**Kick-off: 400 kg handling robot**

Press shops and foundries ask us for a machine that lifts whole body panels and castings across a wide cell. We will build a floor-mounted, six-axis parallel-link robot arm, 150 a year. The control cabinet is a separate project.

**Work**
- Payload 400 kg, its centre up to 880 mm ahead of the wrist centre. Static wrist moments: 3,450 N m on axes 4 and 5, and 1,725 N m on axis 6.
- Reach 3.76 m, from the first axis to the wrist centre.
- Ranges: axis 1 ±180°; lower arm 105° forward and 60° back from upright; forearm 130° down and 30° up from level; wrist ±210°, ±120°, ±210°.
- Top speeds: 90, 90, 90, 110, 110 and 180°/s.
- Repeatability ±0.3 mm.
- Main drives to last 6,000 h at a mean joint speed of 5 rpm.

**Room and mass**
- At most 3.5 t, for the customers' cranes.
- With the lower arm upright, nothing behind the first axis may pass a radius of 1.3 m.
- With the wrist straight, the wrist and its drives must enter an opening 600 mm wide, centred on the forearm.

**Fixed interfaces**
- Tapped steel floor plate, eight M20, measured from the first axis (x to the rear): (-360, ±212), (-212, ±360), (285, ±360), (342, ±297) mm.
- Tools: ten M12 on a 200 mm circle, with Ø12 and Ø10 dowels opposite each other on that circle and a Ø140 recess.
- Supply 400 V three-phase, 19.3 kVA.
- Two 12 mm air hoses, 40 signals, a fieldbus and a LAN line must reach the elbow.

**Environment:** IP54, with oil mist and dust.

**Cost:** at most €70,000 to build, without the cabinet. Processes and suppliers are open.

---

**What the load asks of the joints**

1. *Worst pose.* The load weighs 400 × 9.81 = 3,924 N. At full reach it hangs about 3.05 m from the elbow and 4.26 m from the shoulder: 12.0 and 16.7 kN m, before any link's own weight. About the first axis it makes 18.2 kN m.

2. *Let the linkage share it.* The rod holds the forearm's attitude, so one shoulder drive (J2) carries the weight on the elbow and the other (J3) carries the forearm's moment. The lower arm is 1,230 long. The forearm is 2,161 long, because with 2,140 the reach would end 20 mm short, and sits 315 above the elbow. The shoulder stands 380 ahead of the first axis and 990 up.

**Two equal drives on one shoulder axis**

3. *Both motors at the shoulder, facing each other.* A J3 motor at the elbow would ride on J2. Here the near drive turns the lower arm and the far one turns a crank. Motor, reducer and flange are then the same on both sides, which serves the cost aim.

4. *Counterweight or larger gas spring.* A spring between arm and crank only moves moment from one drive to the other. A cast-steel counterweight of about 520 kg, 1.08 m behind the shoulder, takes 520 × 9.81 × 1.08 = 5.5 kN m off J3. Its two lobes keep the tail short. A small 12 kN gas spring inside the lower arm then moves 1.9 kN m from J2 to J3 and evens them out.

5. *The sum, with estimated link masses.*
   - J2, with the lower arm level: 975 kg on the elbow × 9.81 × 1.23 = 11.8, plus 2.7 for arm and rod, less 1.9: about 12.6 kN m.
   - J3: 12.0 for the load, plus 4.0 for forearm and wrist, less 5.5, plus 1.9: about 12.4 kN m.
   - Each reducer is rated 9,000 N m at 15 rpm. At 5 rpm the same life allows 9,000 × 3^0.3 = 12.5 kN m.

**Keeping the parallelogram off its dead point**

6. *Crank 476 long, opening limited to 65° from square.* The rod's lever about the elbow is then still 169 mm. The pull is 16.0 kN m / 0.169 m = 95 kN. The eye's two walls beside the bearing cups have about 3,000 mm², so they see about 32 MPa. Opening further would add reach, but the pull climbs quickly. A bumper lands at 66° and a buffer limits folding at 49°.

7. *Bearings.* The rod turns on pairs of 60 × 95 × 23 tapered rollers, the elbow on 120 × 180 × 38. Shims set both without play, for repeatability. The elbow rollers push the arm's fork apart, so a web 18 thick ties its cheeks together.

**A wrist that enters a 600 mm opening**

8. *J5 motor behind the wrist, not on its axis.* A motor in line with J5's reducer would start 202 mm from the forearm's centre and, 233 long, end at 435. Instead it lies crosswise in the forearm's mouth, 292 behind the axis, and drives through a pinion, two idlers and a wheel. The outermost screw heads stand at 265.

9. *Hollow J1, J4 and J6.* Their motors stand 175, 125 and 94.5 off axis and drive a centre gear, which leaves the bore free for cables.

10. *Aluminium forearm.* Its weight counts at both shoulder drives. A356 has little more than a third of iron's density. The tube is Ø270 with 12 mm walls. The stress in the cheek beside the motor pocket is estimated at 40 MPa, still to be strain-gauged.

**Torque that each axis needs and has**

11. Motor torque × ratio × 0.85, capped by the reducer:

| Axis | Ratio | Needed, N m | Continuous | Peak |
|---|---|---|---|---|
| J1 | 225 | acceleration only | 6,810 | 12,250 |
| J2, J3 | 309 | 12,600; J2 about 15,000 with the load below the floor | 12,510 | 22,500 |
| J4 | 181 | 3,450 | 3,700 | 8,750 |
| J5 | 183 | 3,450 | 3,740 | 8,750 |
| J6 | 135 | 1,725 | 1,770 | 4,375 |

J1's bearings take 45 kN m of tilting moment. At top speed the motors turn at 4,635 rpm or less.

**Stopping a turret that turns a full circle**

12. *Swinging stop.* A fixed stop 22 wide against a dog 72 wide would cost (36 + 11)/317 = 8.5° at each end. So the stop swings 25° each way on a stud. It meets a buffer at 181°, leaves an overrun switch at 181.5°, and lies on an iron anvil at 183.5°.

**Making 150 a year**

13. *Sand castings for the links.* Dies would not pay at this volume, and welded boxes would need much fitting and stress relief. Cores give closed sections: the lower arm is a closed box because it must resist J1's twist. The rod carries 1.5° of draft, and the castings have machining stock on their seats. Large seats on a common axis are milled from both sides, then ground in one holding.

14. *The rest.*
   - Gears: 16MnCr5, hobbed, case hardened and ground. One 27-tooth pinion serves J1, J4 and J5.
   - Pins: 42CrMo4, turned and ground.
   - Covers: laser-cut S235.
   - Bought: six motors in three sizes, six cycloidal reducers in five, bearings, seals, gas spring, buffers and connectors.

**Cables**

15. Six motor cables, the user cable and two air hoses rise through J1. The J1 motor's cable ends in the turret, and the J2 and J3 cables leave through its cheeks. The others cross the elbow at its axis, where their length hardly changes. Clamps on both sides of J1 and J4 confine the twist. Clamps and grommets are split, so the harness can be changed with the links in place.

**Order of assembly**

1. Close the base from below and bolt it down; fit the J1 reducer, overrun switch and stop.
2. Lower the turret with its dog; add the J1 motor.
3. Join arm, crank and gas spring, and sling them between the cheeks.
4. Fit both shoulder reducers, flanges and motors; their brakes then hold the links.
5. Fit elbow housing and rod; set the bearings.
6. Build forearm and wrist on the bench, bolt them on, and add the J4 motor.
7. Add the counterweight, harness, covers and connector plate.
8. Grease, charge the spring, zero the axes and run in.

For service, each gear case has a grease inlet and an outlet beyond its discs. The batteries come out with their own cover.

**Check against the brief**

- Wrist moments: not yet shown. At the assumed efficiency of 0.85 there is 7% in hand on J4 and 8% on J5, part of which the wrist's own weight takes, and under 3% on J6, which falls short below 0.83. Measure the three gear trains, and raise a ratio or motor where needed.
- Payload: to be tested at full stretch. With the lower arm level, J2 has to hold about 12.6 kN m, just over its continuous 12.5, and with the load below the floor about 15. Both are under its peak, so such holds must be short. Once J2 has stood still for 5 s, the controller must set its brake, which holds 85 × 309 = 26 kN m.
- Reach: met, 3,760 mm. At 65° open the wrist centre lies 1,230 × sin 65° + 2,161 = 3,276 along the forearm from the shoulder and 1,230 × cos 65° + 315 = 835 across it, so 3,380 away, and 380 + 3,380 = 3,760 mm. A forearm of 2,140 would give 3,740. I keep the distance from the dead point, so the forearm's plain tube makes up the difference. That costs J3 about 0.1 kN m; a shoulder further forward would not, but would take the counterweight's room at the turret's lifting eyes.
- Ranges: met for each axis, but J2 and J3 not in every pose of the other: 105° forward needs the forearm at least 40° down, and 60° back needs it more than 11° up. J4 to J6 have only the controller's limits.
- Top speeds: missed by the shoulder and the wrist at full load, though their motors can turn fast enough. A 7.5 kW shoulder motor holding 12.5 kN m gives about 29°/s. For 90°/s it would need 12.5 × 1.57 / 0.85 = 23 kW, more than the whole supply. By the same sum J4 and J5, with 4 kW, reach about 56°/s, and J6, with 3 kW, about 85°/s. Question to the buyer: may shoulder and wrist slow down under such a load?
- Repeatability: to be tested.
- Drive life: to be tested; the shoulder has no margin. At a steady 15 kN m J2's reducer would last 6,000 × (12.5 / 15)^(1/0.3) = 3,270 h. Its mean torque over the buyer's cycle must be worked out, and the reducer enlarged if that passes 12.5.
- Mass: met, 3,050 kg against 3,500.
- Tail radius: met, 1.13 m against 1.3.
- Opening: met, 265 mm on the wider side against 300.
- Floor, tool and user lines: met. The eight M20 and the tool's ten M12, dowels and recess are drawn to the brief's sizes; hoses and user cable end at the elbow's junction box.
- Supply: not shown until the controller limits total power; the motors add up to 33.5 kW, and 19.3 kVA must also cover losses and power factor.
- IP54: to be tested.
- Cost: not costed; quotes must be summed against the €70,000 before release. Common shoulder drives, the shared pinion and sand castings serve it.

Other trade-offs:
- J1's stop cannot absorb the estimated 16 kJ of top speed, so the safety controller must brake in time. At the drive's peak that takes 16 / 12.25 = 1.31 rad, so it must begin at least 75° before the end, plus 9° for each 0.1 s that it takes to react, and be proven at full load and reach.
- Starts and stops load J5's bearings to about 8.75 of 9 kN m, and J6's to 6.4 of 7. This stays open until stops of several axes at once are worked out; beyond the limit, larger bearings are needed.
- The root of the elbow housing's lever is thick and may hold a shrinkage void: X-ray the first castings.

Besides the open points above, two things hold up the release: the buyer's answer on the shoulder's and wrist's speeds, since the model that follows has no stronger motors there, and the proof of J1's braking. The rule for J2's brake and the power limit go to the cabinet's project.

design.py (build123d, millimetres) builds the pieces and their assembly, and ends with product, the parts list, where each made piece names the folder of its shop programs. Its other words: bodies: what moves as one, the first standing still; joins: how the copies of a body hold; joints: a tree, each at 0 in the pose drawn; stops: copies that meet at the end of a range; loops: pins that close a linkage; couples: gears, screws, belts and cables; followers: pushed along until they touch; cables: drawn only; order: each copy with the way it comes from, and how far; show: about six seconds of the product at work; stands: false if it is held, hung or bolted down; mounted: what a wall, door or bench holds; pushed: stays until it is moved on; yearly: how many are made in a year; spec: the ratings, loads, sizes and flows of such a product; drives: what moves each axis; tools: tool points with their payload. Part 1 of 5:

FILE: design.py
"""Six-axis parallel-link handling robot: 400 kg payload, 3.76 m reach."""

import math
from collections import namedtuple
from functools import cache

from build123d import *


# ---------------------------------------------------------------- axes and pose
SHOULDER_X, SHOULDER_Z = -380, 990
ARM_LENGTH, FOREARM_RISE, FOREARM_LENGTH, FLANGE_OUT = 1230, 315, 2161, 315
CRANK_PIN = (475, -35)  # the same on the crank and on the elbow's lever: a parallelogram
BALANCER_EYE, BALANCER_TOP = (-50, -160), 850
BASE_TURN, ARM_LEAN = 7, 20
STRETCH = 66  # how far arm and forearm open from square before the lever's bumper lands on the arm
FOLD, FOLD_BUFFER = 49, (80, 30)  # how far they close before the crank lands on the buffer on the arm's back

# ---------------------------------------------------------------- sheet, screws and fits
SHEET, PLATE, THICK_PLATE = 2.28, 4.76, 7.94
DRAFT = 1.5
PLAY = 0.04  # on the diameter of a spigot or pin that slides in
PILOT_PLAY = 0.06  # the same for the large pilots of the drives
TIGHT, RING_FIT, BIG_RING_FIT = 0.05, 0.02, 0.05  # on the diameter of a press fit, and of a bearing's seat to 100 and over it
SHIM, SHIM_SOLD = 1, 1.5  # peeled to set a pair of tapered rollers
SPOT_FACE = 2
SHANK_OVER = 2  # a diamond pin's shank is so much thicker than its head, so that the piece it locates shuts it in its blind hole
EDGE_BREAK = 0.4  # on the cut rims and hole mouths that a hand meets, and not drawn
Thread = namedtuple("Thread", "pitch core clear head key")
METRIC = {3: Thread(0.5, 2.5, 3.4, 5.5, 2.5), 4: Thread(0.7, 3.3, 4.5, 7, 3), 5: Thread(0.8, 4.2, 5.5, 8.5, 4),
          6: Thread(1, 5, 6.6, 10, 5), 8: Thread(1.25, 6.8, 9, 13, 6), 10: Thread(1.5, 8.5, 11, 16, 8),
          12: Thread(1.75, 10.2, 13.5, 18, 10), 16: Thread(2, 14, 17.5, 24, 14), 20: Thread(2.5, 17.5, 22, 30, 17)}

# ---------------------------------------------------------------- servo motors (flanges to IEC 60072 / JEM 1401)
Motor = namedtuple("Motor", "side length flange pilot pitch screw shaft collar stator rotor stack")
MAIN_MOTOR = Motor(176, 210, 18, 114.3, 70.7, 12, 28, 35, 160, 128, 128)
ARM_MOTOR = MAIN_MOTOR._replace(length=185, stator=144, rotor=86.4, stack=99)
HAND_MOTOR = Motor(130, 190, 12, 110, 51.3, 8, 19, 24, 98, 58.8, 104)
# The main motor has many poles on a hollow drum: its 48 N m ask 15 kPa of the air gap, which a shut motor gives without a fan
STACK_FROM, AIR_GAP, END_WINDING, DRUM_BORE, DRUM_WEB = -24, 0.75, 4, 100, 20
SHAFT_SHOULDER, SHAFT_END, ENCODER_D, ENCODER_LENGTH, PILOT_DEPTH = 30, 55, 76, 48, 6
O_RING, O_RING_GAP = 3.55, 3  # between the end of a motor's pilot and the floor of its seat: squeezed 15%

# ---------------------------------------------------------------- cycloidal reducers, z from the input face
Reducer = namedtuple("Reducer", "length bore sun planet hub race bearing body flange lip lip_h case seat screw_r screws screw")
J1_GEAR = Reducer(200, 63, 70, 40, 200, 228, 39, 242, 285, 222, 20, (22, 192), (44, 82), 260, 24, 12)
J2_GEAR = Reducer(170, 17, 16, 52, 138, 160, 22, 168, 195, 160, 38, (40, 172), (95, 170), 180, 24, 12)
J4_GEAR = Reducer(150, 39, 44, 28, 132, 156, 24, 165, 195, 140, 36, (38, 152), (40, 70), 180, 16, 12)
J5_GEAR = Reducer(90, 13, 12, 32, 92, 114, 20, 120, 146, 92, 0, (0, 82), (52, 70), 134, 16, 10)
J6_GEAR = Reducer(77, 33, 38, 22, 90, 114, 17.5, 118, 139, 90, 0, (-5, 72), (0, 72), 128, 16, 10)
J6_SEAT = O_RING_GAP - J6_GEAR.case[0]  # an O-ring lies under the end of its pilot, as under a motor's
# An O-ring in a groove keeps the grease off a carrier's screws and its dry face. It bows out round what is wet: J1's pinion, the shoulder's two ports.
SealLine = namedtuple("SealLine", "r ears ear_r", defaults=((), 0))
SEAL_GROOVE, SEAL_BEND, PORT_R, J4_MOUTH, J4_O_RING, J6_O_RING = (4.8, 2.8), 13, 142, 204, 212, 228
RATIOS = {"J1": 41, "J2": 309, "J3": 309, "J4": 50, "J5": 49, "J6": 35}
SUN_JOURNAL, SUN_END, DRAW_SCREW = 30, 185, 200  # a shoulder reducer's input gear: its far end runs in the case, and a long screw draws it onto the motor's shaft

# ---------------------------------------------------------------- spur stages
Gear = namedtuple("Gear", "module teeth width bore screw_r screw shoulder", defaults=(0,))
PINION, HAND_PINION = Gear(2, 27, 25.5, 28, 0, 0), Gear(1.5, 26, 25.5, 19, 0, 0)
J1_WHEEL, J4_WHEEL, J6_WHEEL = Gear(2, 148, 20, 140, 83, 8), Gear(2, 98, 20, 85, 53, 8), Gear(1.5, 100, 20, 70, 45, 6)
IDLER_BEARING, IDLER_GAP, STUD_SEAT, STUD_DEPTH = (25, 52, 15), 2, 20, 15  # two 6205, one on each side of a shoulder in the idler's bore
J5_WHEEL, IDLER = Gear(2, 101, 20, 40, 32, 8), Gear(2, 41, 2 * IDLER_BEARING[2] + IDLER_GAP, IDLER_BEARING[1] - RING_FIT, 0, 0, 46)
BACKLASH, WHEEL_FROM, CAVITY_ROOF, BOSS_DEPTH = 0.12, 36, 21, 31  # the last three from the motor's flange
J1_OFFSET = PINION.module * (PINION.teeth + J1_WHEEL.teeth) / 2
J4_OFFSET = PINION.module * (PINION.teeth + J4_WHEEL.teeth) / 2
J6_OFFSET = HAND_PINION.module * (HAND_PINION.teeth + J6_WHEEL.teeth) / 2
IDLER_X = [-FOREARM_LENGTH + IDLER.module * (J5_WHEEL.teeth + k * IDLER.teeth) / 2 for k in (1, 3)]
J5_MOTOR_X = IDLER_X[1] + IDLER.module * (IDLER.teeth + PINION.teeth) / 2
J1_SEAL, J2_SEAL, J4_SEAL = SealLine(159.6, (J1_OFFSET,), 41), SealLine(127.4, (-PORT_R, PORT_R), SEAL_BEND), SealLine(J4_O_RING / 2 + O_RING - SEAL_GROOVE[0] / 2)
Sleeve = namedtuple("Sleeve", "seat tube bore length")
SLEEVE_TIGHT = 0.1  # twice the scatter of a ground seat in a bored hole
J1_SLEEVE, J4_SLEEVE, J6_SLEEVE = Sleeve(105, 107.95, 95.25, 275), Sleeve(60, 63.5, 50.8, 345), Sleeve(51, 53.975, 44.45, 168)
SEAL_CONE = 20  # degrees: the lead-in of a shaft that is pushed through a seal, to DIN 3760
CENTRE_SEALS = {J1_WHEEL: (108, 12), J4_WHEEL: (63.5, 10), J6_WHEEL: (54, 10)}  # shaft and width of the seal in a wheel's bore, which runs on the sleeve

# ---------------------------------------------------------------- harness: each cable's diameter and its place in the bundle
HARNESS = {"J1": (18, (0, 22)), "J2": (18, (-22, 22)), "J3": (18, (22, 22)), "J4": (14, (22, -22)), "J5": (14, (0, -22)), "J6": (12, (-22, -22)),
           "user": (18, (22, 0)), "air 1": (12, (-22, 0)), "air 2": (12, (0, 0))}
ARM_SLOTS = {name: (0.9 * u, 0.9 * v + 10) for name, (d, (u, v)) in HARNESS.items() if v <= 0}
WRIST_SLOTS = {"J5": (16, 3), "J6": (-16, 3), "user": (0, 15), "air 1": (8, -14), "air 2": (-8, -14)}  # the last three are for the tool's lines
CLAMP, ARM_CLAMP_AT, FOREARM_CLAMP_Y, FOREARM_CLAMP_HALF = 16, (-160, -52, 664), 75, 30
CLIP_OUT, CLIP_RISE, CLIP_SHEET, CLIP_WIDTH = 17, 8, 1.5, 15

# ---------------------------------------------------------------- base
FOOT_TOP, FOOT_PAD, BOX_ROOF, BOX_TOP, BOX_REAR, BOX_HALF, BASE_TOP = 36, 4, 222, 250, 490, 268, 290
FOOT = [(470, -215, 120), (470, 215, 120), (320, 396, 120), (-272, 396, 200), (-445, 235, 200), (-445, -235, 200), (-272, -396, 200), (320, -396, 120)]
FLOOR_BOLTS = [(x, s * y) for s in (-1, 1) for x, y in ((-360, 212), (-212, 360), (285, 360), (342, 297))]
BASE_FEET = [(-286, -286, -45, 125), (-286, 286, 45, 125), (290, -335, 0, 65), (290, 335, 0, 65)]  # x, y, turn, half length
FOOT_HALF, FOOT_CORNER, FLOOR_WASHER = 41, 30, 4.5
FLOOR_BOLT = 70  # M20, class 12.9, 560 N m; 1.5 diameters go into the foundation plate
FOUNDATION = FLOOR_BOLT - FLOOR_WASHER - FOOT_TOP  # the feet stand on the site's tapped steel plate, which lies on the floor and is left out
FLOOR_PINS = [(x, s * y) for s in (-1, 1) for x, y in ((-280, 280), (296, 308))]
SWITCH_TURN, SWITCH_GLAND, SWITCH_HEIGHT = -28, 432, 46
PANEL_Z, PANEL_SIZE, BULKHEAD = 138, (500, 180), (316, -40, 138)
LEDGE_Z, LEDGE_BORE, BASE_COVER_D = 12, 500, 556
DRAIN_Y, DRAIN_Z, DRAIN_HOLE, DRAIN_PIPE = 313, 208, 18, 14
# The swinging stop meets a buffer 1 degree past half a turn of J1 each way. At 3.5 degrees it lies on an iron anvil, right behind the dog's finger,
# which then still overlaps it by 30. Its hub is low, so that the counterweight passes 25 above it
STOP_PIVOT, STOP_SEAT, STOP_HEIGHT, STOP_HUB_HEIGHT, STOP_STEP, STOP_PLAY = 455, 254, 41, 18, 124, 0.2
STOP_SWING, STOP_GIVE, STOP_BUFFER, STOP_BUFFER_AT, STOP_BUFFER_Z, ANVIL = 25, 5, (50, 25), -90, 23, (-146, -120)
STOP_SHANK, STOP_DEPTH, STOP_JOURNAL = 40, 37, 42
STOP_HUB, STOP_TIP = (32, 36, 31), (-166, 11, 4)
OVERRUN_AT, OVERRUN_GAP, OVERRUN_LENGTH = -57, 2, 50  # the overrun switch looks up at the stop, and loses it 1.5 degrees past each end of J1

# ---------------------------------------------------------------- turret
SKIRT_Z, CARRIER_Z, DECK_Z, SKIRT_R = 345, 372, 445, 328
CHEEK_IN, CHEEK_OUT, HOUSING_R, HOUSING_BORE, HOUSING_PILOT, TURRET_WALL = 220, 365, 232, 398, 14, 22
# height, front, rear, half width, front and rear corner radii
TURRET_ROWS = [(400, -292, 290, 292, 250, 250), (480, -304, 262, 322, 238, 215), (560, -325, 215, 348, 210, 150),
               (650, -372, 160, 358, 170, 90), (740, -446, 108, 358, 130, 60), (840, -505, 42, 358, 110, 50), (935, -520, -45, 358, 100, 40)]
SADDLE = [(-800, 690, 40), (-262, 690, 40), (-212, DECK_Z - 4, 34), (500, DECK_Z - 4, 40), (500, 1400, 40), (-800, 1400, 40)]
LIFT_PADS, LIFT_PAD_Y, LIFT_PAD_Z, TAB_ANGLES = (-160, 222), 356, 412, (-130, -47, 47, 130)
SIDE_COVER = [(-100, 650, 26), (50, 640, 200), (198, 565, 40), (198, 478, 20), (-80, 478, 28)]
SIDE_COVER_SCREWS = [(-78, 629), (-12, 629), (54, 617), (120, 587), (182, 552), (182, 494), (120, 492), (58, 492), (-4, 492), (-62, 494), (-70, 540), (-75, 585)]
STOP_PLATE = [(-150, 815, 10), (78, 755, 18), (-22, 912, 20), (-130, 925, 10)]
TURRET_PAD = [(42, 702, 10), (38, 678, 10), (128, 660, 10), (132, 684, 10)]
STOP_PLATE_SCREWS = [(-80, 818), (-20, 802), (40, 786), (0, 848)]
GLAND_AT, GLAND_D, CHEEK_WAY = (-196, 700), 112, (-180, 560)
# Half a degree past the top of J3 the crank's keel lands on a buffer on the deck, before the counterweight can reach the base
KEEL_SEAT_X, KEEL_SEAT_Z, KEEL_SLOPE = 228, 450, 20
FLANGE_RIM, FLANGE_FACE, CARRIER_Y, MOTOR_Y, FLANGE_R = 388, 420, 385, 448, 230

# ---------------------------------------------------------------- lower arm, z along it
HUB_Y, HUB_PILOT, HUB_BORE, ARM_WALL, FORK_IN, FORK_OUT, FORK_R = 215, 16, 160, 16, 160, 240, 122
# At full stretch the rod lies in a channel in the arm's back, and the lever in a well above it
CHANNEL, CHANNEL_FLOOR, WELL, WELL_Z, BACK_WALL = 72, [(97, 215), (95, 340), (88, 560), (76, 690)], 103, 664, 13
# height, nose, start of the flat side, rear, near and far half width, near and far half width of the nose
ARM_ROWS = [(-90, -165, -120, 150, 212, 120, 165, 85), (130, -184, -144, 236, 212, 125, 150, 85), (300, -212, -164, 240, 212, 138, 128, 92),
            (480, -234, -180, 186, 212, 154, 118, 102), (660, -242, -186, 138, 213, 182, 135, 130), (850, -236, -184, 106, 218, 212, 176, 174),
            (1000, -212, -164, 96, 222, 222, 196, 196), (1130, -174, -132, 90, 224, 224, 200, 200), (1275, -104, -68, 80, 224, 224, 200, 200)]
STEADY_Y, STEADY = 100, (80, 140, 40)  # spherical rollers between arm and crank: they let the two tilt, and the reducers locate them
STEADY_END, STEADY_FLOAT = STEADY_Y - 4 - STEADY[2], 2  # the outer ring has this much room under it, and twice as much above
STEADY_DEPTH = STEADY_Y - STEADY_END + STEADY_FLOAT
TRUNNION_Y, TRUNNION_D, TRUNNION_RECESS = 185, 45, 116
BUMPER_R, BUMPER_ANGLES, PLUG_ANGLES, STOP_PAD_Y = 272, (-10, 21), (-25, -40), 220
HOLDER_HALF, HOLDER_R, HOLDER_HEIGHT, HOLDER_SUNK, HOLDER_PLAY = (38, 28), 16, 48, 12, 0.1  # a bumper's holder stands in a pocket, whose wall takes the blow
CLAMP_PADS, CLAMP_PAD_Y = (372, 638, 1042), (217, 218, 228)
ELBOW_SPIGOT, ELBOW_BEARING, ELBOW_SEAL, ELBOW_HALF = 190, (120, 180, 38), (150, 180, 15), 150  # 32024 tapered rollers behind shaft seals
ELBOW_SEAT, ELBOW_RELIEF = ELBOW_HALF - ELBOW_SEAL[2] - 2 - ELBOW_BEARING[2], (164, 8)  # the relief is for the cage
# The rollers thrust the fork apart, so a web between the harness's way and the balancer's ties its cheeks together
FORK_WEB_X, FORK_WEB_Z = (-95, -77), 730
FORK_SPREAD, ELBOW_SHIM_SOLD = 0.6, 2  # the shims spring the fork open by this much, which preloads the rollers; it is drawn unsprung

# ---------------------------------------------------------------- crank, rod and their pins
PIN_D, PIN_STEP, PIN_HEAD, PIN_FACE, PIN_BEARING = 60, 70, 100, 64, (60, 95, 23)  # 32012 tapered rollers
ROD_HALF, SLOT_HALF, LEVER_HALF, EYE_HALF, EYE_SLOT, EYE_FACE = 32, 38, 82, 25, 30, 50
PIN_SEAL, PIN_SEAL_GAP = (PIN_STEP, PIN_BEARING[1], 7), 1  # the seal turns with the rod, clear of the bearing's cone
ROD_RIB, ROD_RIB_BORE, ROD_BOSS = 8, 86, 118  # the rib between the cups leaves room for both cages
PIN_SHOULDER = ROD_RIB / 2 + PIN_BEARING[2]
ROD_FACE = PIN_SHOULDER + PIN_SEAL_GAP + PIN_SEAL[2]
BEAM_TOP, TAIL_END, TAIL_Z, WEIGHT_WEB = -76, 945, 55, 110
LEVER_PAD_Y, LEVER_BUMPER, BUMPER_LENGTH, LEVER_BOSS = 118, (318, -28), 46, 162
LEVER_PAD = [(LEVER_BUMPER[0] + u, v, r) for u, v, r in ((-44, -62, 24), (44, -62, 24), (44, 102, 40), (-44, 102, 40))]

# ---------------------------------------------------------------- elbow housing and forearm, x from the elbow axis
J4_FACE, ROOT_RIM, ROOT_R, TUBE_R, TUBE_WALL = -175, -195, 215, 135, 12
ROOT_SEAT, ROOT_RIB = J4_FACE - J4_GEAR.seat[1], -345
HATCHES, HATCH_Y, HATCH_SIZE, HATCH_MARGIN = (-630, -1526), 141, (212, 156, 56), 1
CHEEK_Y, J5_SEAT_Y, J5_MOTOR_Y, J5_FACE_Y, GEAR_FLOOR, COVER_Y, J5_RECESS = 105, 150, 176, 202, 204, 250, 294
IDLER_BOSS, J5_WHEEL_Y, WAIST_FLOOR = GEAR_FLOOR + 3, 216, J5_MOTOR_Y + 10
# y, then the cheek's half height at the wrist axis, at its waist, at the motor and at its tail
CHEEK_ROWS = [(CHEEK_Y, 158, 88, 140, 122), (150, 162, 102, 144, 126), (200, 151, 102, 126, 104), (COVER_Y - 4, 135, 80, 90, 70)]
CHEEK_ROOT, SCOOP_BLEND = 50, 120  # the cheek runs on into the tube as far as this y, and the scooped mouth blends into its face
ZERO_PLATE_Y, JUNCTION_Y, ELBOW_BOSS_R, ELBOW_BACK_R = 216, 210, 105, 138
MOTOR_POCKET, MOTOR_LAND, MOTOR_BOSS, MOTOR_RELIEF = 93, 178, 28, 3
JUNCTION_PAD = [(x, FOREARM_RISE + z, 8) for x, z in ((-160, -50), (-56, -50), (-56, 50), (-160, 50))]

# ---------------------------------------------------------------- wrist, x from the J5 axis
WRIST_PLATE, WRIST_PLATE_R, J6_FACE, J6_MOTOR_X, DRUM_R, SLEEVE_BOSS = (85, 115), 142, -203, -110, 139, 80
NECK_HALF, NECK_BACK = 86, CHEEK_Y - 7  # inside the neck's two walls, and its flat beside the cheek
NECK_WALL = [(-186, -78), (-126, -14, 60), (-38, 73, 50), (-4, WRIST_PLATE[0] + 3), (-4, NECK_BACK + 1), (-186, NECK_BACK + 1)]
TOOL_D, TOOL_PCD, TOOL_RECESS, TOOL_BORE = 244, 200, 140, 80

ADD, CUT = Mode.ADD, Mode.SUBTRACT
FLOOR = Plane.XY
NEAR, FAR = Plane.XZ, Plane((0, 0, 0), (-1, 0, 0), (0, 1, 0))
REAR, FRONT = Plane.YZ, Plane((0, 0, 0), (0, -1, 0), (-1, 0, 0))
UNDER = Plane((0, 0, 0), (1, 0, 0), (0, 0, -1))


# ================================================================ sketch and feature helpers
def at(plane, u=0, v=0, w=0):
    """The plane moved along its own axes."""
    return Plane(plane.from_local_coords((u, v, w)), plane.x_dir, plane.z_dir)


def side(s, y, x=0, z=0):
    """The near (s = -1) or far (s = 1) face, y from the middle; its normal points outward."""
    return at(FAR, -x, z, y) if s > 0 else at(NEAR, x, z, y)


def seen(s, points):
    """Points given as (x, z), as they lie on that side's face."""
    return [(-s * p[0], *p[1:]) for p in points]


def polar(r, degrees):
    return r * math.cos(math.radians(degrees)), r * math.sin(math.radians(degrees))


def ring(r, count, start=0, step=None):
    return [polar(r, start + k * (step or 360 / count)) for k in range(count)]


def square(half):
    return [(half, half), (-half, half), (-half, -half), (half, -half)]


def box(u0, u1, v0, v1, r=0):
    return [(u0, v0, r), (u1, v0, r), (u1, v1, r), (u0, v1, r)]


def mirrored(points):
    """A half outline closed by its mirror image about the first axis."""
    return points + [(p[0], -p[1], *p[2:]) for p in reversed(points)]


def corners(points):
    """For each corner (u, v, radius): where its arc starts, its middle and where it ends."""
    out = []
    for before, here, after in zip(points[-1:] + points, points, points[1:] + points[:1]):
        p, r = Vector(*here[:2]), here[2] if len(here) > 2 else 0
        a, b = (Vector(*before[:2]) - p).normalized(), (Vector(*after[:2]) - p).normalized()
        half = math.acos(max(-1, min(1, a.dot(b)))) / 2
        out.append((p + a * r / math.tan(half), p + (a + b).normalized() * (r / math.sin(half) - r), p + b * r / math.tan(half)) if r else (p, None, p))
    return out


def outline(points, plane=FLOOR):
    """A sketch through corners (u, v) or (u, v, radius)."""
    bends, edges = corners(points), []
    for (start, middle, end), (following, _, _) in zip(bends, bends[1:] + bends[:1]):
        if middle is not None:
            edges.append(Edge.make_three_point_arc(start, middle, end))
        if (following - end).length > 1e-6:
            edges.append(Edge.make_line(end, following))
    return plane * Face(Wire(edges))


def pad(points, plane, w0, w1, mode=ADD, edge=0):
    """Extrudes a sketch from w0 to w1 along the plane's normal; edge rounds both rims."""
    with BuildPart(mode=Mode.PRIVATE) as block:
        extrude(outline(points, plane.offset(w0)), abs(w1 - w0), dir=plane.z_dir * math.copysign(1, w1 - w0))
        if edge:
            fillet([e for f in block.faces().filter_by(Axis(plane.origin, plane.z_dir)) for e in f.edges()], edge)
    add(block.part, mode=mode)


def across(points, y0, y1, mode=ADD, edge=0):
    """Extrudes a side view (x, z) from y0 to y1."""
    pad(points, NEAR, -y0, -y1, mode, edge)


def lathe(points, plane=FLOOR, mode=ADD):
    """Revolves a section (radius, height) about the plane's normal."""
    revolve(outline(points, Plane(plane.origin, plane.x_dir, -plane.y_dir)), Axis(plane.origin, plane.z_dir), mode=mode)


def disc(d, plane, w0, w1, mode=ADD):
    add(Solid.make_cylinder(d / 2, abs(w1 - w0), plane.offset(min(w0, w1))), mode=mode)


def land(inside, outside, plane, stock):
    """The stock on a ring that is faced."""
    if stock:
        lathe([(inside / 2, -2), (outside / 2, -2), (outside / 2, stock), (inside / 2, stock)], plane)


def seat(d, plane, depth, stock=0, above=10):
    """A machined bore with its lead-in; as cast it is smaller and shallower by the stock."""
    r = d / 2 - stock
    mouth = [(r, above)] if stock else [(r, -1), (r + 1, 0), (r + 1, above)]
    lathe([(0, stock - depth), (r, stock - depth), *mouth, (0, above)], plane, CUT)


def seal_line(s, out=0):
    """The middle of an O-ring's groove, or a line that runs outside it."""
    with BuildSketch(mode=Mode.PRIVATE) as wet:
        Circle(s.r + out)
        for v in s.ears:
            with Locations((0, v / 2)):
                SlotCenterToCenter(abs(v), 2 * (s.ear_r + out), 90)
        if s.ears:
            fillet([p for p in wet.vertices() if p.Y and math.isclose(math.hypot(p.X, p.Y), s.r + out) and abs(p.X) < s.r / 2], SEAL_BEND - out)
    return wet.wire()


def seal_groove(s, plane, stock):
    """Milled from the solid."""
    if not stock:
        (width, depth), line = SEAL_GROOVE, seal_line(s)
        extrude(plane * Face(line.offset_2d(width / 2), [line.offset_2d(-width / 2)]), depth, dir=-plane.z_dir, mode=CUT)


def holder_outline(play=0):
    u, v = (half + play / 2 for half in HOLDER_HALF)
    return box(-u, u, -v, v, HOLDER_R)


def holder_pocket(plane, stock):
    """Milled from the solid."""
    if not stock:
        pad(holder_outline(HOLDER_PLAY), plane, -HOLDER_SUNK, 1, CUT)


Holes = namedtuple("Holes", "plane points d depth thread thread_depth flat pitch reamed", defaults=(0, 0, False, 0, 0))


def tapped(plane, points, m, depth):
    """Blind threads, drilled two and a half pitches deeper."""
    return Holes(plane, points, METRIC[m].core, depth + math.ceil(2.5 * METRIC[m].pitch), m, depth)


def fine(plane, points, d, pitch, depth, thread_depth):
    return Holes(plane, points, d - pitch, depth, d, thread_depth, pitch=pitch)


def reamed(plane, points, d, depth):
    return Holes(plane, points, round(d - (0.2 if d < 13 else 0.5), 1), depth, reamed=d)


def dowel_seats(plane, points, d, depth):
    """The holes that dowels are pressed into; the last takes a diamond pin's shank."""
    return [*(reamed(plane, [p], d, depth) for p in points[:-1]), reamed(plane, points[-1:], d + SHANK_OVER, depth)]


def zeroing(plane):
    """One of a pair across a joint: the two pins of the zeroing block go in only at the axis's zero"""
    return reamed(plane, [(0, 0)], 6, 10)


def passing(plane, points, m, depth):
    return Holes(plane, points, METRIC[m].clear, depth)


def sunk(plane, points, d, depth):
    return Holes(plane, points, d, depth, flat=True)


def ports(plane, points, depth):
    """Grease in and out: M10 through the wall of a gear case."""
    return Holes(plane, points, METRIC[10].core, depth, 10, 14)


def drill(groups):
    """Drills each group down from its plane, with a 118 degree point or a flat floor."""
    for g in groups:
        r = g.d / 2
        top = [(r, -g.thread_depth), (g.thread / 2, -g.thread_depth), (g.thread / 2, 1)] if g.thread else [(g.reamed / 2, -g.depth), (g.reamed / 2, 1)] if g.reamed else [(r, 1)]
        bit = Solid.revolve(outline([(0, -g.depth - (0 if g.flat else 0.6 * r)), (r, -g.depth), *top, (0, 1)], Plane.XZ), 360, Axis.Z)
        add([at(g.plane, *p) * bit for p in g.points], mode=CUT)


# ================================================================ hole patterns that pieces share
def case_ring(g):
    return ring(g.screw_r, g.screws, 180 / g.screws)


def two_arcs(r, count, step):
    """Two opposite groups of screws, between a reducer's crankshafts."""
    return [p for middle in (0, 180) for p in ring(r, count, middle - step * (count - 1) / 2, step)]


J1_CARRIER_RING = ring(174, 16, 138, 17.6)  # open where the motor stands
J2_CARRIER_RING, J2_OUTER_RING = two_arcs(PORT_R, 12, 13), ring(214, 32)
J4_CARRIER_RING = ring(121, 9, 64 + 180, 29)  # open where the motor stands
J5_OUTPUT_RING, J6_OUTPUT_RING = two_arcs(72, 8, 20), ring(56, 12, 15)
J5_DOWELS, J6_DOWELS, FLANGE_DOWELS = [(0, 72)], [(78, 0)], [polar(214, 180 + 180 / 32)]
DOG_DOWELS, WEIGHT_DOWELS, BASE_COVER_SCREWS = ring(311, 2, 176.5, 7), [(-32, 0), (32, 0)], ring(267, 12, 15)
HATCH_SCREWS = [(u, v) for u in (-63, 0, 63) for v in (-66, 66)] + [(u, v) for u in (-96, 96) for v in (-33, 33)]
PANEL_SCREWS = [(u, v) for u in (-238, -80, 80, 238) for v in (-78, 78)]
GLAND_SCREWS, TRUNNION_SCREWS, PIN_SCREWS = ring(45, 6, 90), ring(37, 3, 90), ring(42.5, 3, 90)
ELBOW_RING, ELBOW_COVER_SCREWS, LEVER_COVER_SCREWS = ring(110, 12, 5), ring(70, 8, 22.5), ring(70, 8, 22.5)
HOLDER_SCREWS = [(-20, -7), (0, 11), (20, -7)]
ZERO_SCREWS, DOG_SCREWS, SWITCH_SCREWS = [(0, -13), (0, 13)], [polar(311, 180 + a) for a in (-20, -11, 11, 20)], [(402, -14), (402, 14), (452, 0)]
BRACKET_SCREWS, GUARD_SCREWS = [(u, v) for u in (8, 38) for v in (-116, 116)], [(62, -88), (62, 88)]
GEAR_COVER_SCREWS = [(x - FOREARM_LENGTH, z) for x, z in mirrored([(-115, 30), (-75, 92), (-6, 119), (66, 100), (144, 63), (218, 59), (290, 59), (346, 24)])]
JUNCTION_SCREWS, SOCKET_SCREWS = square(38), [(u, v) for u in (-65, 65) for v in (-16, 16)]
WEIGHT_SCREWS = [(u, v) for u in (-32, 32) for v in (-48, 48)]
J1_CLAMP_SCREWS, J4_CLAMP_SCREWS, ARM_CLAMP_SCREWS, FOREARM_CLAMP_SCREWS = [(0, -66), (0, 66)], [(0, -46), (0, 46)], [(-40, 12), (-40, 38)], [(0, -29), (0, 29)]


def on_arc(degrees):
    """A place on the arc of stops on the arm's near side; its y points away from the shoulder."""
    return side(-1, STOP_PAD_Y, *polar(BUMPER_R, 90 - degrees)).rotated((0, degrees, 0))


def stop_flank(s, swing=STOP_SWING):
    """The flank of the swinging stop, at the place of a buffer; y is square to it."""
    slope = (STOP_HUB[1] - STOP_TIP[1]) / (STOP_HUB[0] - STOP_TIP[0])
    flank = at(STOP_BOSS.rotated((0, 0, -s * swing)), STOP_BUFFER_AT, s * (STOP_TIP[1] + slope * (STOP_BUFFER_AT - STOP_TIP[0])), STOP_BUFFER_Z)
    return flank.rotated((0, 0, s * math.degrees(math.atan(slope))))


def buffer_seat(s):
    flank = stop_flank(s)
    return Plane(at(flank, 0, s * STOP_BUFFER[1]).origin, flank.x_dir, -s * flank.y_dir)


def leaned(x, z, degrees):
    """A point of a side view, turned back about the shoulder."""
    return polar(math.hypot(x, z), math.degrees(math.atan2(z, x)) - degrees)


FOLD_SEAT, PIN_WAY = at(REAR, 113, 246, 254), leaned(*BALANCER_EYE, -ARM_LEAN)
KEEL_SEAT = at(FLOOR, KEEL_SEAT_X, 0, KEEL_SEAT_Z).rotated((0, KEEL_SLOPE, 0))
ARM_HUB_RING = [p for p in case_ring(J2_GEAR) if math.dist(p, PIN_WAY) > 66]
J2_MOTOR_PAD, J4_MOTOR_PAD, J6_MOTOR_PAD = (box(-half, half, -half, half, r) for half, r in ((90, 16), (90, 12), (67, 12)))
LEVER_SEAT = side(-1, LEVER_PAD_Y, *LEVER_BUMPER)
ZERO_SEAT = side(-1, ZERO_PLATE_Y + 2, -284)
J4_AXIS = at(REAR, 0, FOREARM_RISE)
J5_AXIS = side(-1, 0, -FOREARM_LENGTH)
J1_CARRIER, J2_CARRIER, J4_CARRIER = Plane((0, 0, CARRIER_Z), (-1, 0, 0), (0, 0, -1)), UNDER.offset(-CARRIER_Y), at(FRONT, 0, FOREARM_RISE, -J4_FACE)  # the faces that they bear on
OVERRUN_SEAT = at(FLOOR, STOP_PIVOT + OVERRUN_AT, 0, BOX_TOP)
J4_DRAIN, J5_DRAIN = side(1, ROOT_R, J4_FACE - J4_GEAR.length + 2), at(FRONT, -(J5_FACE_Y - sum(J5_GEAR.seat) / 2), 0, FOREARM_LENGTH + CHEEK_ROWS[1][1])
TURRET_MARK, CRANK_MARK = at(FRONT, 290, SHOULDER_Z, HOUSING_R + 8 - SHOULDER_X), Plane((-127, 133, 46), z_dir=(-0.65, -0.72, 0.24))
SWITCH_SEAT = FLOOR.offset(BOX_TOP).rotated((0, 0, SWITCH_TURN))
DRAIN, LEDGE = side(-1, DRAIN_Y, 0, DRAIN_Z), UNDER.offset(-LEDGE_Z)
STOP_BOSS, BULKHEAD_FACE, EARTH_AT = at(FLOOR, STOP_PIVOT, 0, STOP_SEAT), Plane(BULKHEAD, (0, 1, 0), (1, 0, 0)), (-104, -30)
ARM_CLAMP_SEAT, FOREARM_CLAMP_SEAT = Plane(ARM_CLAMP_AT, (0, 1, 0), (1, 0, 0)).offset(-26), side(-1, -FOREARM_CLAMP_Y - FOREARM_CLAMP_HALF, HATCHES[1])
CLIP_SEATS = side(-1, -46, -40, -17), side(-1, 116, -182, -112)  # on the wrist: on a post beside the J5 axis, and on the drum
GREASE = {"J1": ports(FLOOR.offset(DECK_Z), [(-125, -30), (125, -30)], CAVITY_ROOF + 3), "J2": ports(FLOOR.offset(FLANGE_FACE), ring(PORT_R, 2, 90), FLANGE_FACE - CARRIER_Y),
          "J4": ports(J4_AXIS, [(62, -55), (62, 55)], CAVITY_ROOF + 3), "J5": ports(side(-1, 4 - J5_MOTOR_Y, J5_MOTOR_X), [(-112, -30), (-112, 30)], 35),
          "J6": ports(REAR.offset(J6_MOTOR_X - 4), [(0, -64), (0, 64)], CAVITY_ROOF)}

BASE_HOLES = [
    tapped(FLOOR.offset(BASE_TOP), case_ring(J1_GEAR), 12, 25),
    passing(FLOOR.offset(FOOT_TOP), FLOOR_BOLTS, 20, FOOT_TOP + 2),
    Holes(FLOOR.offset(FOOT_TOP), FLOOR_PINS, 20, FOOT_TOP + 2),
    tapped(at(REAR, 0, PANEL_Z, BOX_REAR), PANEL_SCREWS, 6, 14),
    tapped(SWITCH_SEAT, SWITCH_SCREWS, 6, 13),
    Holes(SWITCH_SEAT, [(SWITCH_GLAND, 0)], 14, 32),
    Holes(DRAIN, [(0, 0)], DRAIN_HOLE, 50),
    tapped(LEDGE, BASE_COVER_SCREWS, 6, 12),
    *(tapped(buffer_seat(s), [(0, 0)], 10, 20) for s in (-1, 1)),
    fine(OVERRUN_SEAT, [(0, 0)], 12, 1, BOX_TOP - BOX_ROOF + 4, BOX_TOP - BOX_ROOF + 2),
    zeroing(side(1, 286, 0, 275)),
    tapped(side(-1, BOX_HALF, 300, 208), [(0, 0)], 12, 10),
    tapped(BULKHEAD_FACE, [(v, u) for u, v in J1_CLAMP_SCREWS] + [EARTH_AT], 6, 13),
    sunk(STOP_BOSS, [(0, 0)], STOP_SHANK, STOP_DEPTH),
]
TURRET_HOLES = [
    passing(FLOOR.offset(DECK_Z), J1_CARRIER_RING, 16, DECK_Z - CARRIER_Z + 2),
    tapped(at(FLOOR, 0, J1_OFFSET, DECK_Z), square(MAIN_MOTOR.pitch), 12, 20),
    tapped(FLOOR.offset(DECK_Z), J1_CLAMP_SCREWS, 6, 12),
    GREASE["J1"],
    tapped(UNDER.offset(-SKIRT_Z), DOG_SCREWS, 12, 23),
    *dowel_seats(UNDER.offset(-SKIRT_Z), DOG_DOWELS, 16, 21),
    zeroing(side(1, 325, 0, 362)),
    *(zeroing(at(REAR, s * 240, SHOULDER_Z, SHOULDER_X + HOUSING_R + 2)) for s in (-1, 1)),
    *(g for s in (-1, 1) for g in dowel_seats(side(s, CHEEK_OUT, SHOULDER_X, SHOULDER_Z), FLANGE_DOWELS, 10, 21)),
    *(tapped(side(s, CHEEK_OUT, SHOULDER_X, SHOULDER_Z), J2_OUTER_RING, 12, 25) for s in (-1, 1)),
    *(tapped(side(s, CHEEK_OUT), seen(s, SIDE_COVER_SCREWS), 6, 12) for s in (-1, 1)),
    *(tapped(side(s, CHEEK_OUT, *GLAND_AT), GLAND_SCREWS, 6, 14) for s in (-1, 1)),
    *(tapped(side(s, LIFT_PAD_Y, x, LIFT_PAD_Z), [(-30, 0), (30, 0)], 16, 28) for s in (-1, 1) for x in LIFT_PADS),
    tapped(side(-1, CHEEK_OUT), STOP_PLATE_SCREWS, 12, 20),
    tapped(side(-1, CHEEK_OUT, 85, 682), [(-30, 7), (30, -7)], 6, 12),
    tapped(TURRET_MARK, [(0, 0)], 8, 14),
    tapped(KEEL_SEAT, [(0, 0)], 10, 20),
]
FLANGE_HOLES = [
    passing(FLOOR.offset(FLANGE_RIM), J2_OUTER_RING, 12, FLANGE_RIM - CHEEK_OUT + 2),
    passing(FLOOR.offset(FLANGE_FACE), J2_CARRIER_RING, 16, FLANGE_FACE - CARRIER_Y + 2),
    tapped(FLOOR.offset(MOTOR_Y), square(MAIN_MOTOR.pitch), 12, 20),
    tapped(FLOOR.offset(FLANGE_RIM), [polar(220, (k + 0.5) * 360 / len(J2_OUTER_RING)) for k in (6, 9, 20, 27)], 6, 10),
    reamed(FLOOR.offset(FLANGE_RIM), FLANGE_DOWELS, 10, FLANGE_RIM - CHEEK_OUT + 2),
    GREASE["J2"],
]
ARM_HOLES = [
    tapped(side(-1, HUB_Y), ARM_HUB_RING, 12, 28),
    *(tapped(side(s, FORK_OUT, 0, ARM_LENGTH), ELBOW_RING, 8, 18) for s in (-1, 1)),
    *(tapped(side(s, TRUNNION_Y, 0, BALANCER_TOP), TRUNNION_SCREWS, 8, 19) for s in (-1, 1)),
    *(tapped(on_arc(a).offset(-HOLDER_SUNK), HOLDER_SCREWS, 12, 21) for a in BUMPER_ANGLES),
    *(Holes(on_arc(a), [(0, 0)], 20, 14) for a in PLUG_ANGLES),
    *(tapped(side(-1, y, -4, z), [(-29, 0), (29, 0)], 6, 10) for z, y in zip(CLAMP_PADS, CLAMP_PAD_Y)),
    tapped(ARM_CLAMP_SEAT, ARM_CLAMP_SCREWS, 8, 16),
    tapped(FOLD_SEAT, [(0, 0)], 12, 23),
    zeroing(at(REAR, -190, 0, 200)),
]
STUD_SEATS = sunk(side(1, IDLER_BOSS), seen(1, [(x, 0) for x in IDLER_X]), STUD_SEAT, STUD_DEPTH)
# Holes that hold a casting on the mill
CRANK_CLAMPS = [Holes(side(-1, -105), [(262, -126), (298, -124)], 8.5, 80), Holes(side(-1, PIN_FACE), [(720, -70), (870, -50)], 8.5, 48)]
FOREARM_CLAMPS = Holes(REAR.offset(ROOT_RIB), ring(102, 12, 15), 8.5, 16)
CRANK_HOLES = [
    tapped(side(1, HUB_Y), case_ring(J2_GEAR), 12, 28),
    *(tapped(side(-1, y, *p), PIN_SCREWS, 6, 12) for y, p in ((PIN_FACE, CRANK_PIN), (EYE_FACE, BALANCER_EYE))),
    tapped(at(REAR, 0, TAIL_Z, TAIL_END), WEIGHT_SCREWS, 20, 34),
    *dowel_seats(at(REAR, 0, TAIL_Z, TAIL_END), WEIGHT_DOWELS, 16, 21),
    tapped(CRANK_MARK, [(0, 0)], 8, 14),
    *(tapped(at(FLOOR, x, -47, z).rotated((0, slope, 0)), [(0, 0)], 10, 16) for x, z, slope in ((710, 118, -20), (850, 149, 0))),
    zeroing(at(REAR, 200, 0, 205)),
]
WEIGHT_BACK = at(REAR, 0, TAIL_Z, TAIL_END + WEIGHT_WEB + SPOT_FACE)
WEIGHT_HOLES = [passing(WEIGHT_BACK, WEIGHT_SCREWS, 20, WEIGHT_WEB + 4), sunk(WEIGHT_BACK, WEIGHT_SCREWS, 36, SPOT_FACE), reamed(at(FRONT, 0, TAIL_Z, -TAIL_END), WEIGHT_DOWELS, 16, 21),
                tapped(FLOOR.offset(112), [(1083, 89)], 20, 36)]  # for a lifting eye, over the centre of mass
ROD_SPOTS = [(0, z) for z in (215, 265, 360, 410, 620, 820, 870, 965, 1015)]  # for cable clamps
ROD_HOLES = [Holes(side(-1, ROD_HALF), ROD_SPOTS, METRIC[8].core, 2 * ROD_HALF + 1, 8, 16)]
J4_SPOT_FACES = sunk(J4_AXIS, J4_CARRIER_RING, 30, SPOT_FACE)

ELBOW_HOLES = [
    J4_SPOT_FACES,
    passing(J4_AXIS, J4_CARRIER_RING, 16, 2 - J4_FACE),
    *(tapped(at(J4_AXIS, -J4_OFFSET), [(s * ARM_MOTOR.pitch, v * ARM_MOTOR.pitch) for v in (-1, 1)], 12, depth) for s, depth in ((-1, 25), (1, 20))),
    tapped(J4_AXIS, J4_CLAMP_SCREWS, 6, 12),
    GREASE["J4"],
    tapped(side(-1, PIN_FACE, *CRANK_PIN), PIN_SCREWS, 6, 12),
    *(tapped(side(s, LEVER_HALF, *CRANK_PIN), LEVER_COVER_SCREWS, 6, 13) for s in (-1, 1)),
    tapped(LEVER_SEAT.offset(-HOLDER_SUNK), HOLDER_SCREWS, 12, 21),
    tapped(LEVER_SEAT, [(u, v) for u in (-20, 20) for v in (44, 92)], 12, 20),
    tapped(side(1, JUNCTION_Y, -108, FOREARM_RISE), JUNCTION_SCREWS, 6, 12),
    tapped(side(-1, ZERO_PLATE_Y - 8, -143, FOREARM_RISE), ZERO_SCREWS, 5, 10),
]
FOREARM_HOLES = [
    tapped(REAR.offset(ROOT_SEAT), case_ring(J4_GEAR), 12, 28),
    *(tapped(side(-1, HATCH_Y, x), HATCH_SCREWS, 6, 12) for x in HATCHES),
    tapped(J5_AXIS.offset(-J5_SEAT_Y), case_ring(J5_GEAR), 10, 25),
    tapped(side(-1, -J5_MOTOR_Y, J5_MOTOR_X), square(ARM_MOTOR.pitch), 12, 20),
    tapped(side(1, COVER_Y), seen(1, GEAR_COVER_SCREWS), 6, 14),
    tapped(ZERO_SEAT, ZERO_SCREWS, 5, 10),
    tapped(FOREARM_CLAMP_SEAT, FOREARM_CLAMP_SCREWS, 6, 16),
    GREASE["J5"],
    Holes(J4_DRAIN.offset(2), [(0, 0)], DRAIN_HOLE, 22),
    Holes(J5_DRAIN, [(0, 0)], 14, 17),
    zeroing(at(FLOOR, -FOREARM_LENGTH, 165, 161)),
]
WRIST_HOLES = [
    tapped(FRONT.offset(-J6_FACE), case_ring(J6_GEAR), 10, 21),
    tapped(at(REAR, -J6_OFFSET, 0, J6_MOTOR_X), square(HAND_MOTOR.pitch), 8, 15),
    passing(NEAR.offset(-WRIST_PLATE[0]), J5_OUTPUT_RING, 12, WRIST_PLATE[1] - WRIST_PLATE[0]),
    sunk(NEAR.offset(-WRIST_PLATE[0]), J5_OUTPUT_RING, 19, 13),
    tapped(NEAR.offset(-WRIST_PLATE[0]), BRACKET_SCREWS, 6, 12),
    tapped(NEAR.offset(-WRIST_PLATE[0]), GUARD_SCREWS, 10, 16),
    tapped(side(-1, J6_OFFSET + 67, J6_MOTOR_X - 13), [(0, -36), (0, 36)], 4, 4),
    reamed(NEAR.offset(-WRIST_PLATE[0]), J5_DOWELS, 12, WRIST_PLATE[1] - WRIST_PLATE[0]),
    *(tapped(plane, [(0, 0)], 8, 13) for plane in CLIP_SEATS),
    zeroing(at(FLOOR, 0, 96, WRIST_PLATE_R)),
    zeroing(at(FLOOR, -190, 0, DRUM_R)),
    GREASE["J6"],
]


# ================================================================ castings; stock is the machining allowance
# Large seats that share an axis are milled from their two sides and then ground in one holding, where a boring mill would line-bore them
def cast_base(stock=0):
    with BuildPart() as base:
        pad(FOOT, FLOOR, FOOT_PAD, FOOT_TOP, edge=3)
        for x, y, turn, half in BASE_FEET:
            pad(box(-half, half, -FOOT_HALF, FOOT_HALF, FOOT_CORNER), at(FLOOR, x, y).rotated((0, 0, turn)), -stock, FOOT_PAD + 2)
        lathe([(0, 20), (348, 20), (348, FOOT_TOP - 2), (322, 52, 45), (305, 254, 12), (286, 259, 6), (285, BASE_TOP + stock), (0, BASE_TOP + stock)])
        pad([(90, -BOX_HALF, 14), (BOX_REAR, -BOX_HALF, 14), (BOX_REAR, BOX_HALF, 14), (160, BOX_HALF, 14), (160, 326, 14), (-198, 326, 14), (-198, 100, 14), (90, 100, 14)], FLOOR, 12, BOX_TOP, edge=8)
        disc(34, DRAIN, -20, 0)
        lathe([(0, -10), (284, -10), (284, LEDGE_Z), (LEDGE_BORE / 2, LEDGE_Z), (LEDGE_BORE / 2, 32, 4), (284, 36, 8), (272, 228, 25), (220, 246), (0, 246)], mode=CUT)
        pad([(120, -240, 12), (462, -240, 12), (462, 240, 12), (132, 240, 12), (132, 298, 12), (-170, 298, 12), (-170, 130, 12), (120, 130, 12)], FLOOR, 38, BOX_ROOF, CUT, edge=8)
        pad(box(-222, 222, -64, 64, 20), at(REAR, 0, PANEL_Z), BOX_REAR - 40, BOX_REAR + 10, CUT)  # connector window
        pad(box(-122, 82, 30 - BULKHEAD[2], 226 - BULKHEAD[2]), BULKHEAD_FACE, -22, 0)  # bulkhead for the harness's clamp and the earth screw
        disc(100, BULKHEAD_FACE, -30, 10, CUT)
        land(LEDGE_BORE, BASE_COVER_D + 4, LEDGE, stock)
        disc(6 - 2 * STOP_TIP[0], STOP_BOSS, BOX_TOP - STOP_SEAT, 20, CUT)  # room for the stop's tip
        disc(68, STOP_BOSS, -STOP_DEPTH - 12, stock)
        for s in (-1, 1):
            pad(box(-50, 28, s * STOP_BUFFER[1], s * (STOP_BUFFER[1] + 24), 6), stop_flank(s), -40, STOP_BUFFER[0] / 2)
            pad(box(*(u - STOP_BUFFER_AT for u in ANVIL), 0, s * 72, 3), stop_flank(s, STOP_SWING + STOP_GIVE), -40, STOP_HEIGHT - STOP_BUFFER_Z)
        lathe([(395, 303), (440, 279), (520, 279), (520, 330), (395, 330)], mode=CUT)  # the counterweight passes over the buffers' blocks
        seat(2 * J1_GEAR.body, FLOOR.offset(BASE_TOP), 70, stock)
    return base.part


def turret_row(row, inset=0):
    z, front, rear, half, rf, rr = row
    return outline(mirrored([(front + inset, half - inset, rf - inset), (rear - inset, half - inset, rr - inset)]), FLOOR.offset(z))


def cast_turret(stock=0):
    shoulder, motor = side(-1, 0, SHOULDER_X, SHOULDER_Z), at(FLOOR, 0, J1_OFFSET)
    with BuildPart() as room:
        loft([turret_row(row, TURRET_WALL + 2) for row in TURRET_ROWS])
        across([(-800, 668), (-280, 668, 25), (-229, DECK_Z - 6), (-900, DECK_Z - 6), (-900, 300), (500, 300), (500, 1400), (-800, 1400)], -CHEEK_IN - TURRET_WALL, CHEEK_IN + TURRET_WALL, CUT)
        across(box(-800, 500, 300, DECK_Z - 5), -400, 400, CUT)
        across(box(-800, 500, 905, 1000), -400, 400, CUT)
        disc(2 * HOUSING_R + 10, shoulder, -400, 400, CUT)
        disc(330, motor, 300, 1000, CUT)
        across(box(0, 500, 300, 1000), 0, 400, CUT)
    with BuildPart() as turret:
        loft([turret_row(row) for row in TURRET_ROWS])
        lathe([(0, SKIRT_Z - stock), (SKIRT_R - 4, SKIRT_Z - stock), (SKIRT_R, 432, 14), (0, 436)])
        for s in (-1, 1):
            lathe([(0, 200), (HOUSING_R + 2, 200), (HOUSING_R - 1, CHEEK_OUT + stock), (0, CHEEK_OUT + stock)], side(s, 0, SHOULDER_X, SHOULDER_Z))
            pad(seen(s, SIDE_COVER), side(s, 0), 225, CHEEK_OUT + stock)
            disc(GLAND_D, side(s, 0, *GLAND_AT), 300, CHEEK_OUT + stock)
            for x in LIFT_PADS:
                pad([(x - 110, s * 150), (x - 66, s * LIFT_PAD_Y, 8), (x + 66, s * LIFT_PAD_Y, 8), (x + 80, s * 150)], FLOOR, LIFT_PAD_Z - 32, LIFT_PAD_Z + 34, edge=5)
            across([(120, 460), (352, 470, 50), (352, 640, 75), (120, 625)], s * 224, s * 258, edge=6)  # lifting eyes
            disc(58, side(s, 0, 280, 562), 200, 280, CUT)
        for a in TAB_ANGLES:  # tabs under the lifting pads
            pad(box(SKIRT_R - 14, SKIRT_R + 22, -17, 17, 4), FLOOR.rotated((0, 0, a)), SKIRT_Z + 13, LIFT_PAD_Z - 26, edge=3)
        across([(-470, 1190), (-430, 1290, 28), (-365, 1290, 28), (-315, 1190)], -360, -332, edge=5)
        disc(30, side(-1, 0, -397, 1252), 320, 370, CUT)
        across([(-582, 786, 8), (-505, 855, 8), (-330, 800), (-285, 700, 10), (-450, 732, 200)], -305, -224, edge=6)  # forward stop
        across(STOP_PLATE, -CHEEK_OUT - stock, -300)
        across(TURRET_PAD, -CHEEK_OUT - stock, -300)
        across(SADDLE, -CHEEK_IN, CHEEK_IN, CUT, edge=30)
        disc(290, motor, DECK_Z - 4, 1000, CUT)
        add(room.part, mode=CUT)
        disc(36, TURRET_MARK, -24, 0)
        disc(STOP_BUFFER[0], KEEL_SEAT, -24, 0)
        disc(386, FLOOR, 430, DECK_Z + stock)
        disc(226, motor, 430, DECK_Z + stock)
        pad([(-150, 452, 30), (150, 452, 30), (112, 560, 70), (-112, 560, 70)], FRONT, 255, 400, CUT)  # front window
        pad(box(-95, 95, 456, 556, 45), FRONT, 196, 275, CUT)
        for s in (-1, 1):
            seat(HOUSING_BORE, side(s, CHEEK_OUT, SHOULDER_X, SHOULDER_Z), HOUSING_PILOT + stock, stock, 6)
            disc(HOUSING_BORE + 4, side(s, 0, SHOULDER_X, SHOULDER_Z), 190, CHEEK_OUT - 12, CUT)
            pad(seen(s, [(-56, 610, 20), (48, 598, 100), (140, 556, 20), (140, 514, 14), (-44, 514, 20)]), side(s, 0), 280, 400, CUT)
            disc(56, side(s, 0, *GLAND_AT), 270, 400, CUT)
            disc(90, side(s, 0, *CHEEK_WAY), 190, 270, CUT)
        disc(64, side(-1, 0, -232, 772), 318, 359.5, CUT)
        lathe([(0, 330), (298, 330), (294, 412, 12), (228, 412, 12), (226, CARRIER_Z - 6), (0, CARRIER_Z - 6)], mode=CUT)
        seat(2 * J1_GEAR.lip, J1_CARRIER.offset(6), 6, stock)
        seal_groove(J1_SEAL, J1_CARRIER, stock)
        disc(308, FLOOR, 360, DECK_Z - CAVITY_ROOF, CUT)  # gear cavity
        for u, v in square(MAIN_MOTOR.pitch)[2:]:  # so that the motor's screws stay out of the grease
            disc(30, at(motor, u, v, DECK_Z), -BOSS_DEPTH, -10)
        disc(70, motor, 360, 460, CUT)
        seat(MAIN_MOTOR.pilot, motor.offset(DECK_Z), PILOT_DEPTH + 2, stock)
        seat(J1_SLEEVE.seat, FLOOR.offset(DECK_Z), 30, stock)
    return turret.part


def cast_motor_flange(stock=0):
    """Carries a shoulder motor and holds its reducer's carrier; z is the distance from the robot's middle."""
    spigot = (HOUSING_BORE - PILOT_PLAY) / 2 + stock
    with BuildPart() as flange:
        nose = [(spigot, CHEEK_OUT - 10)] if stock else [(spigot - 1, CHEEK_OUT - 10), (spigot, CHEEK_OUT - 9)]
        lathe([(0, CARRIER_Y - 6), (168, CARRIER_Y - 6), (180, CHEEK_OUT - 10), *nose, (spigot, CHEEK_OUT - stock), (FLANGE_R, CHEEK_OUT - stock), (FLANGE_R, FLANGE_RIM),
               (188, FLANGE_RIM), (180, FLANGE_FACE - 9, 14), (160, FLANGE_FACE), (0, FLANGE_FACE)])
        land(400, 2 * FLANGE_R, FLOOR.offset(FLANGE_RIM), stock)
        land(256, 316, FLOOR.offset(FLANGE_FACE), stock)
        pad(J2_MOTOR_PAD, FLOOR, FLANGE_FACE - 5, MOTOR_Y + stock)
        seat(2 * J2_GEAR.lip, J2_CARRIER.offset(6), 6, stock)
        seal_groove(J2_SEAL, J2_CARRIER, stock)
        disc(84, FLOOR, 300, 500, CUT)
        pad(box(-7, 7, -PORT_R - 6, 0, 6), FLOOR, CARRIER_Y - 8, CARRIER_Y + 8, CUT)  # grease goes in by the lower port, and comes out through the carrier
        seat(MAIN_MOTOR.pilot, FLOOR.offset(MOTOR_Y), PILOT_DEPTH + 2, stock)
    return flange.part


def arm_row(row, inset=0):
    z, nose, flat, rear, near, far, near_nose, far_nose = row
    k, r = inset * 0.6, 26 - inset
    return outline([(rear - inset, inset - near, r), (rear - inset, far - inset, r), (flat + k, far - inset, r + 14), (nose + inset, far_nose - k, r + 4),
                    (nose + inset, k - near_nose, r + 4), (flat + k, inset - near, r + 14)], FLOOR.offset(z))


def hollow_fork(grow=0):
    """Cuts the trough in which the elbow housing swings."""
    half = FORK_IN + grow
    section = [(-half, 600), (-half, -grow, 105 + grow), (half, -grow, 105 + grow), (half, 600)]
    pad(section, at(REAR, 0, 948), -400, 200, CUT)
    pad([(u * 0.995, *rest) for u, *rest in section], Plane((-245, 0, 775), (0, 1, 0), (*polar(1, 44)[:1], 0, polar(1, 44)[1])), -150, 420, CUT)


def hollow_back(grow=0):
    """Cuts the channel and the well"""
    half, well = CHANNEL + grow, WELL + grow
    loft([outline(box(x - grow, 330, -half, half, 24 + grow), FLOOR.offset(z)) for x, z in CHANNEL_FLOOR], ruled=True, mode=CUT)
    pad(box(-well, well, WELL_Z - grow, 1160, 30 + grow), REAR, 58, 300, CUT)


def stop_pad():
    with BuildSketch(mode=Mode.PRIVATE) as arc:
        SlotArc(Edge.make_circle(BUMPER_R, start_angle=66, end_angle=130), 76)
    return arc.face()
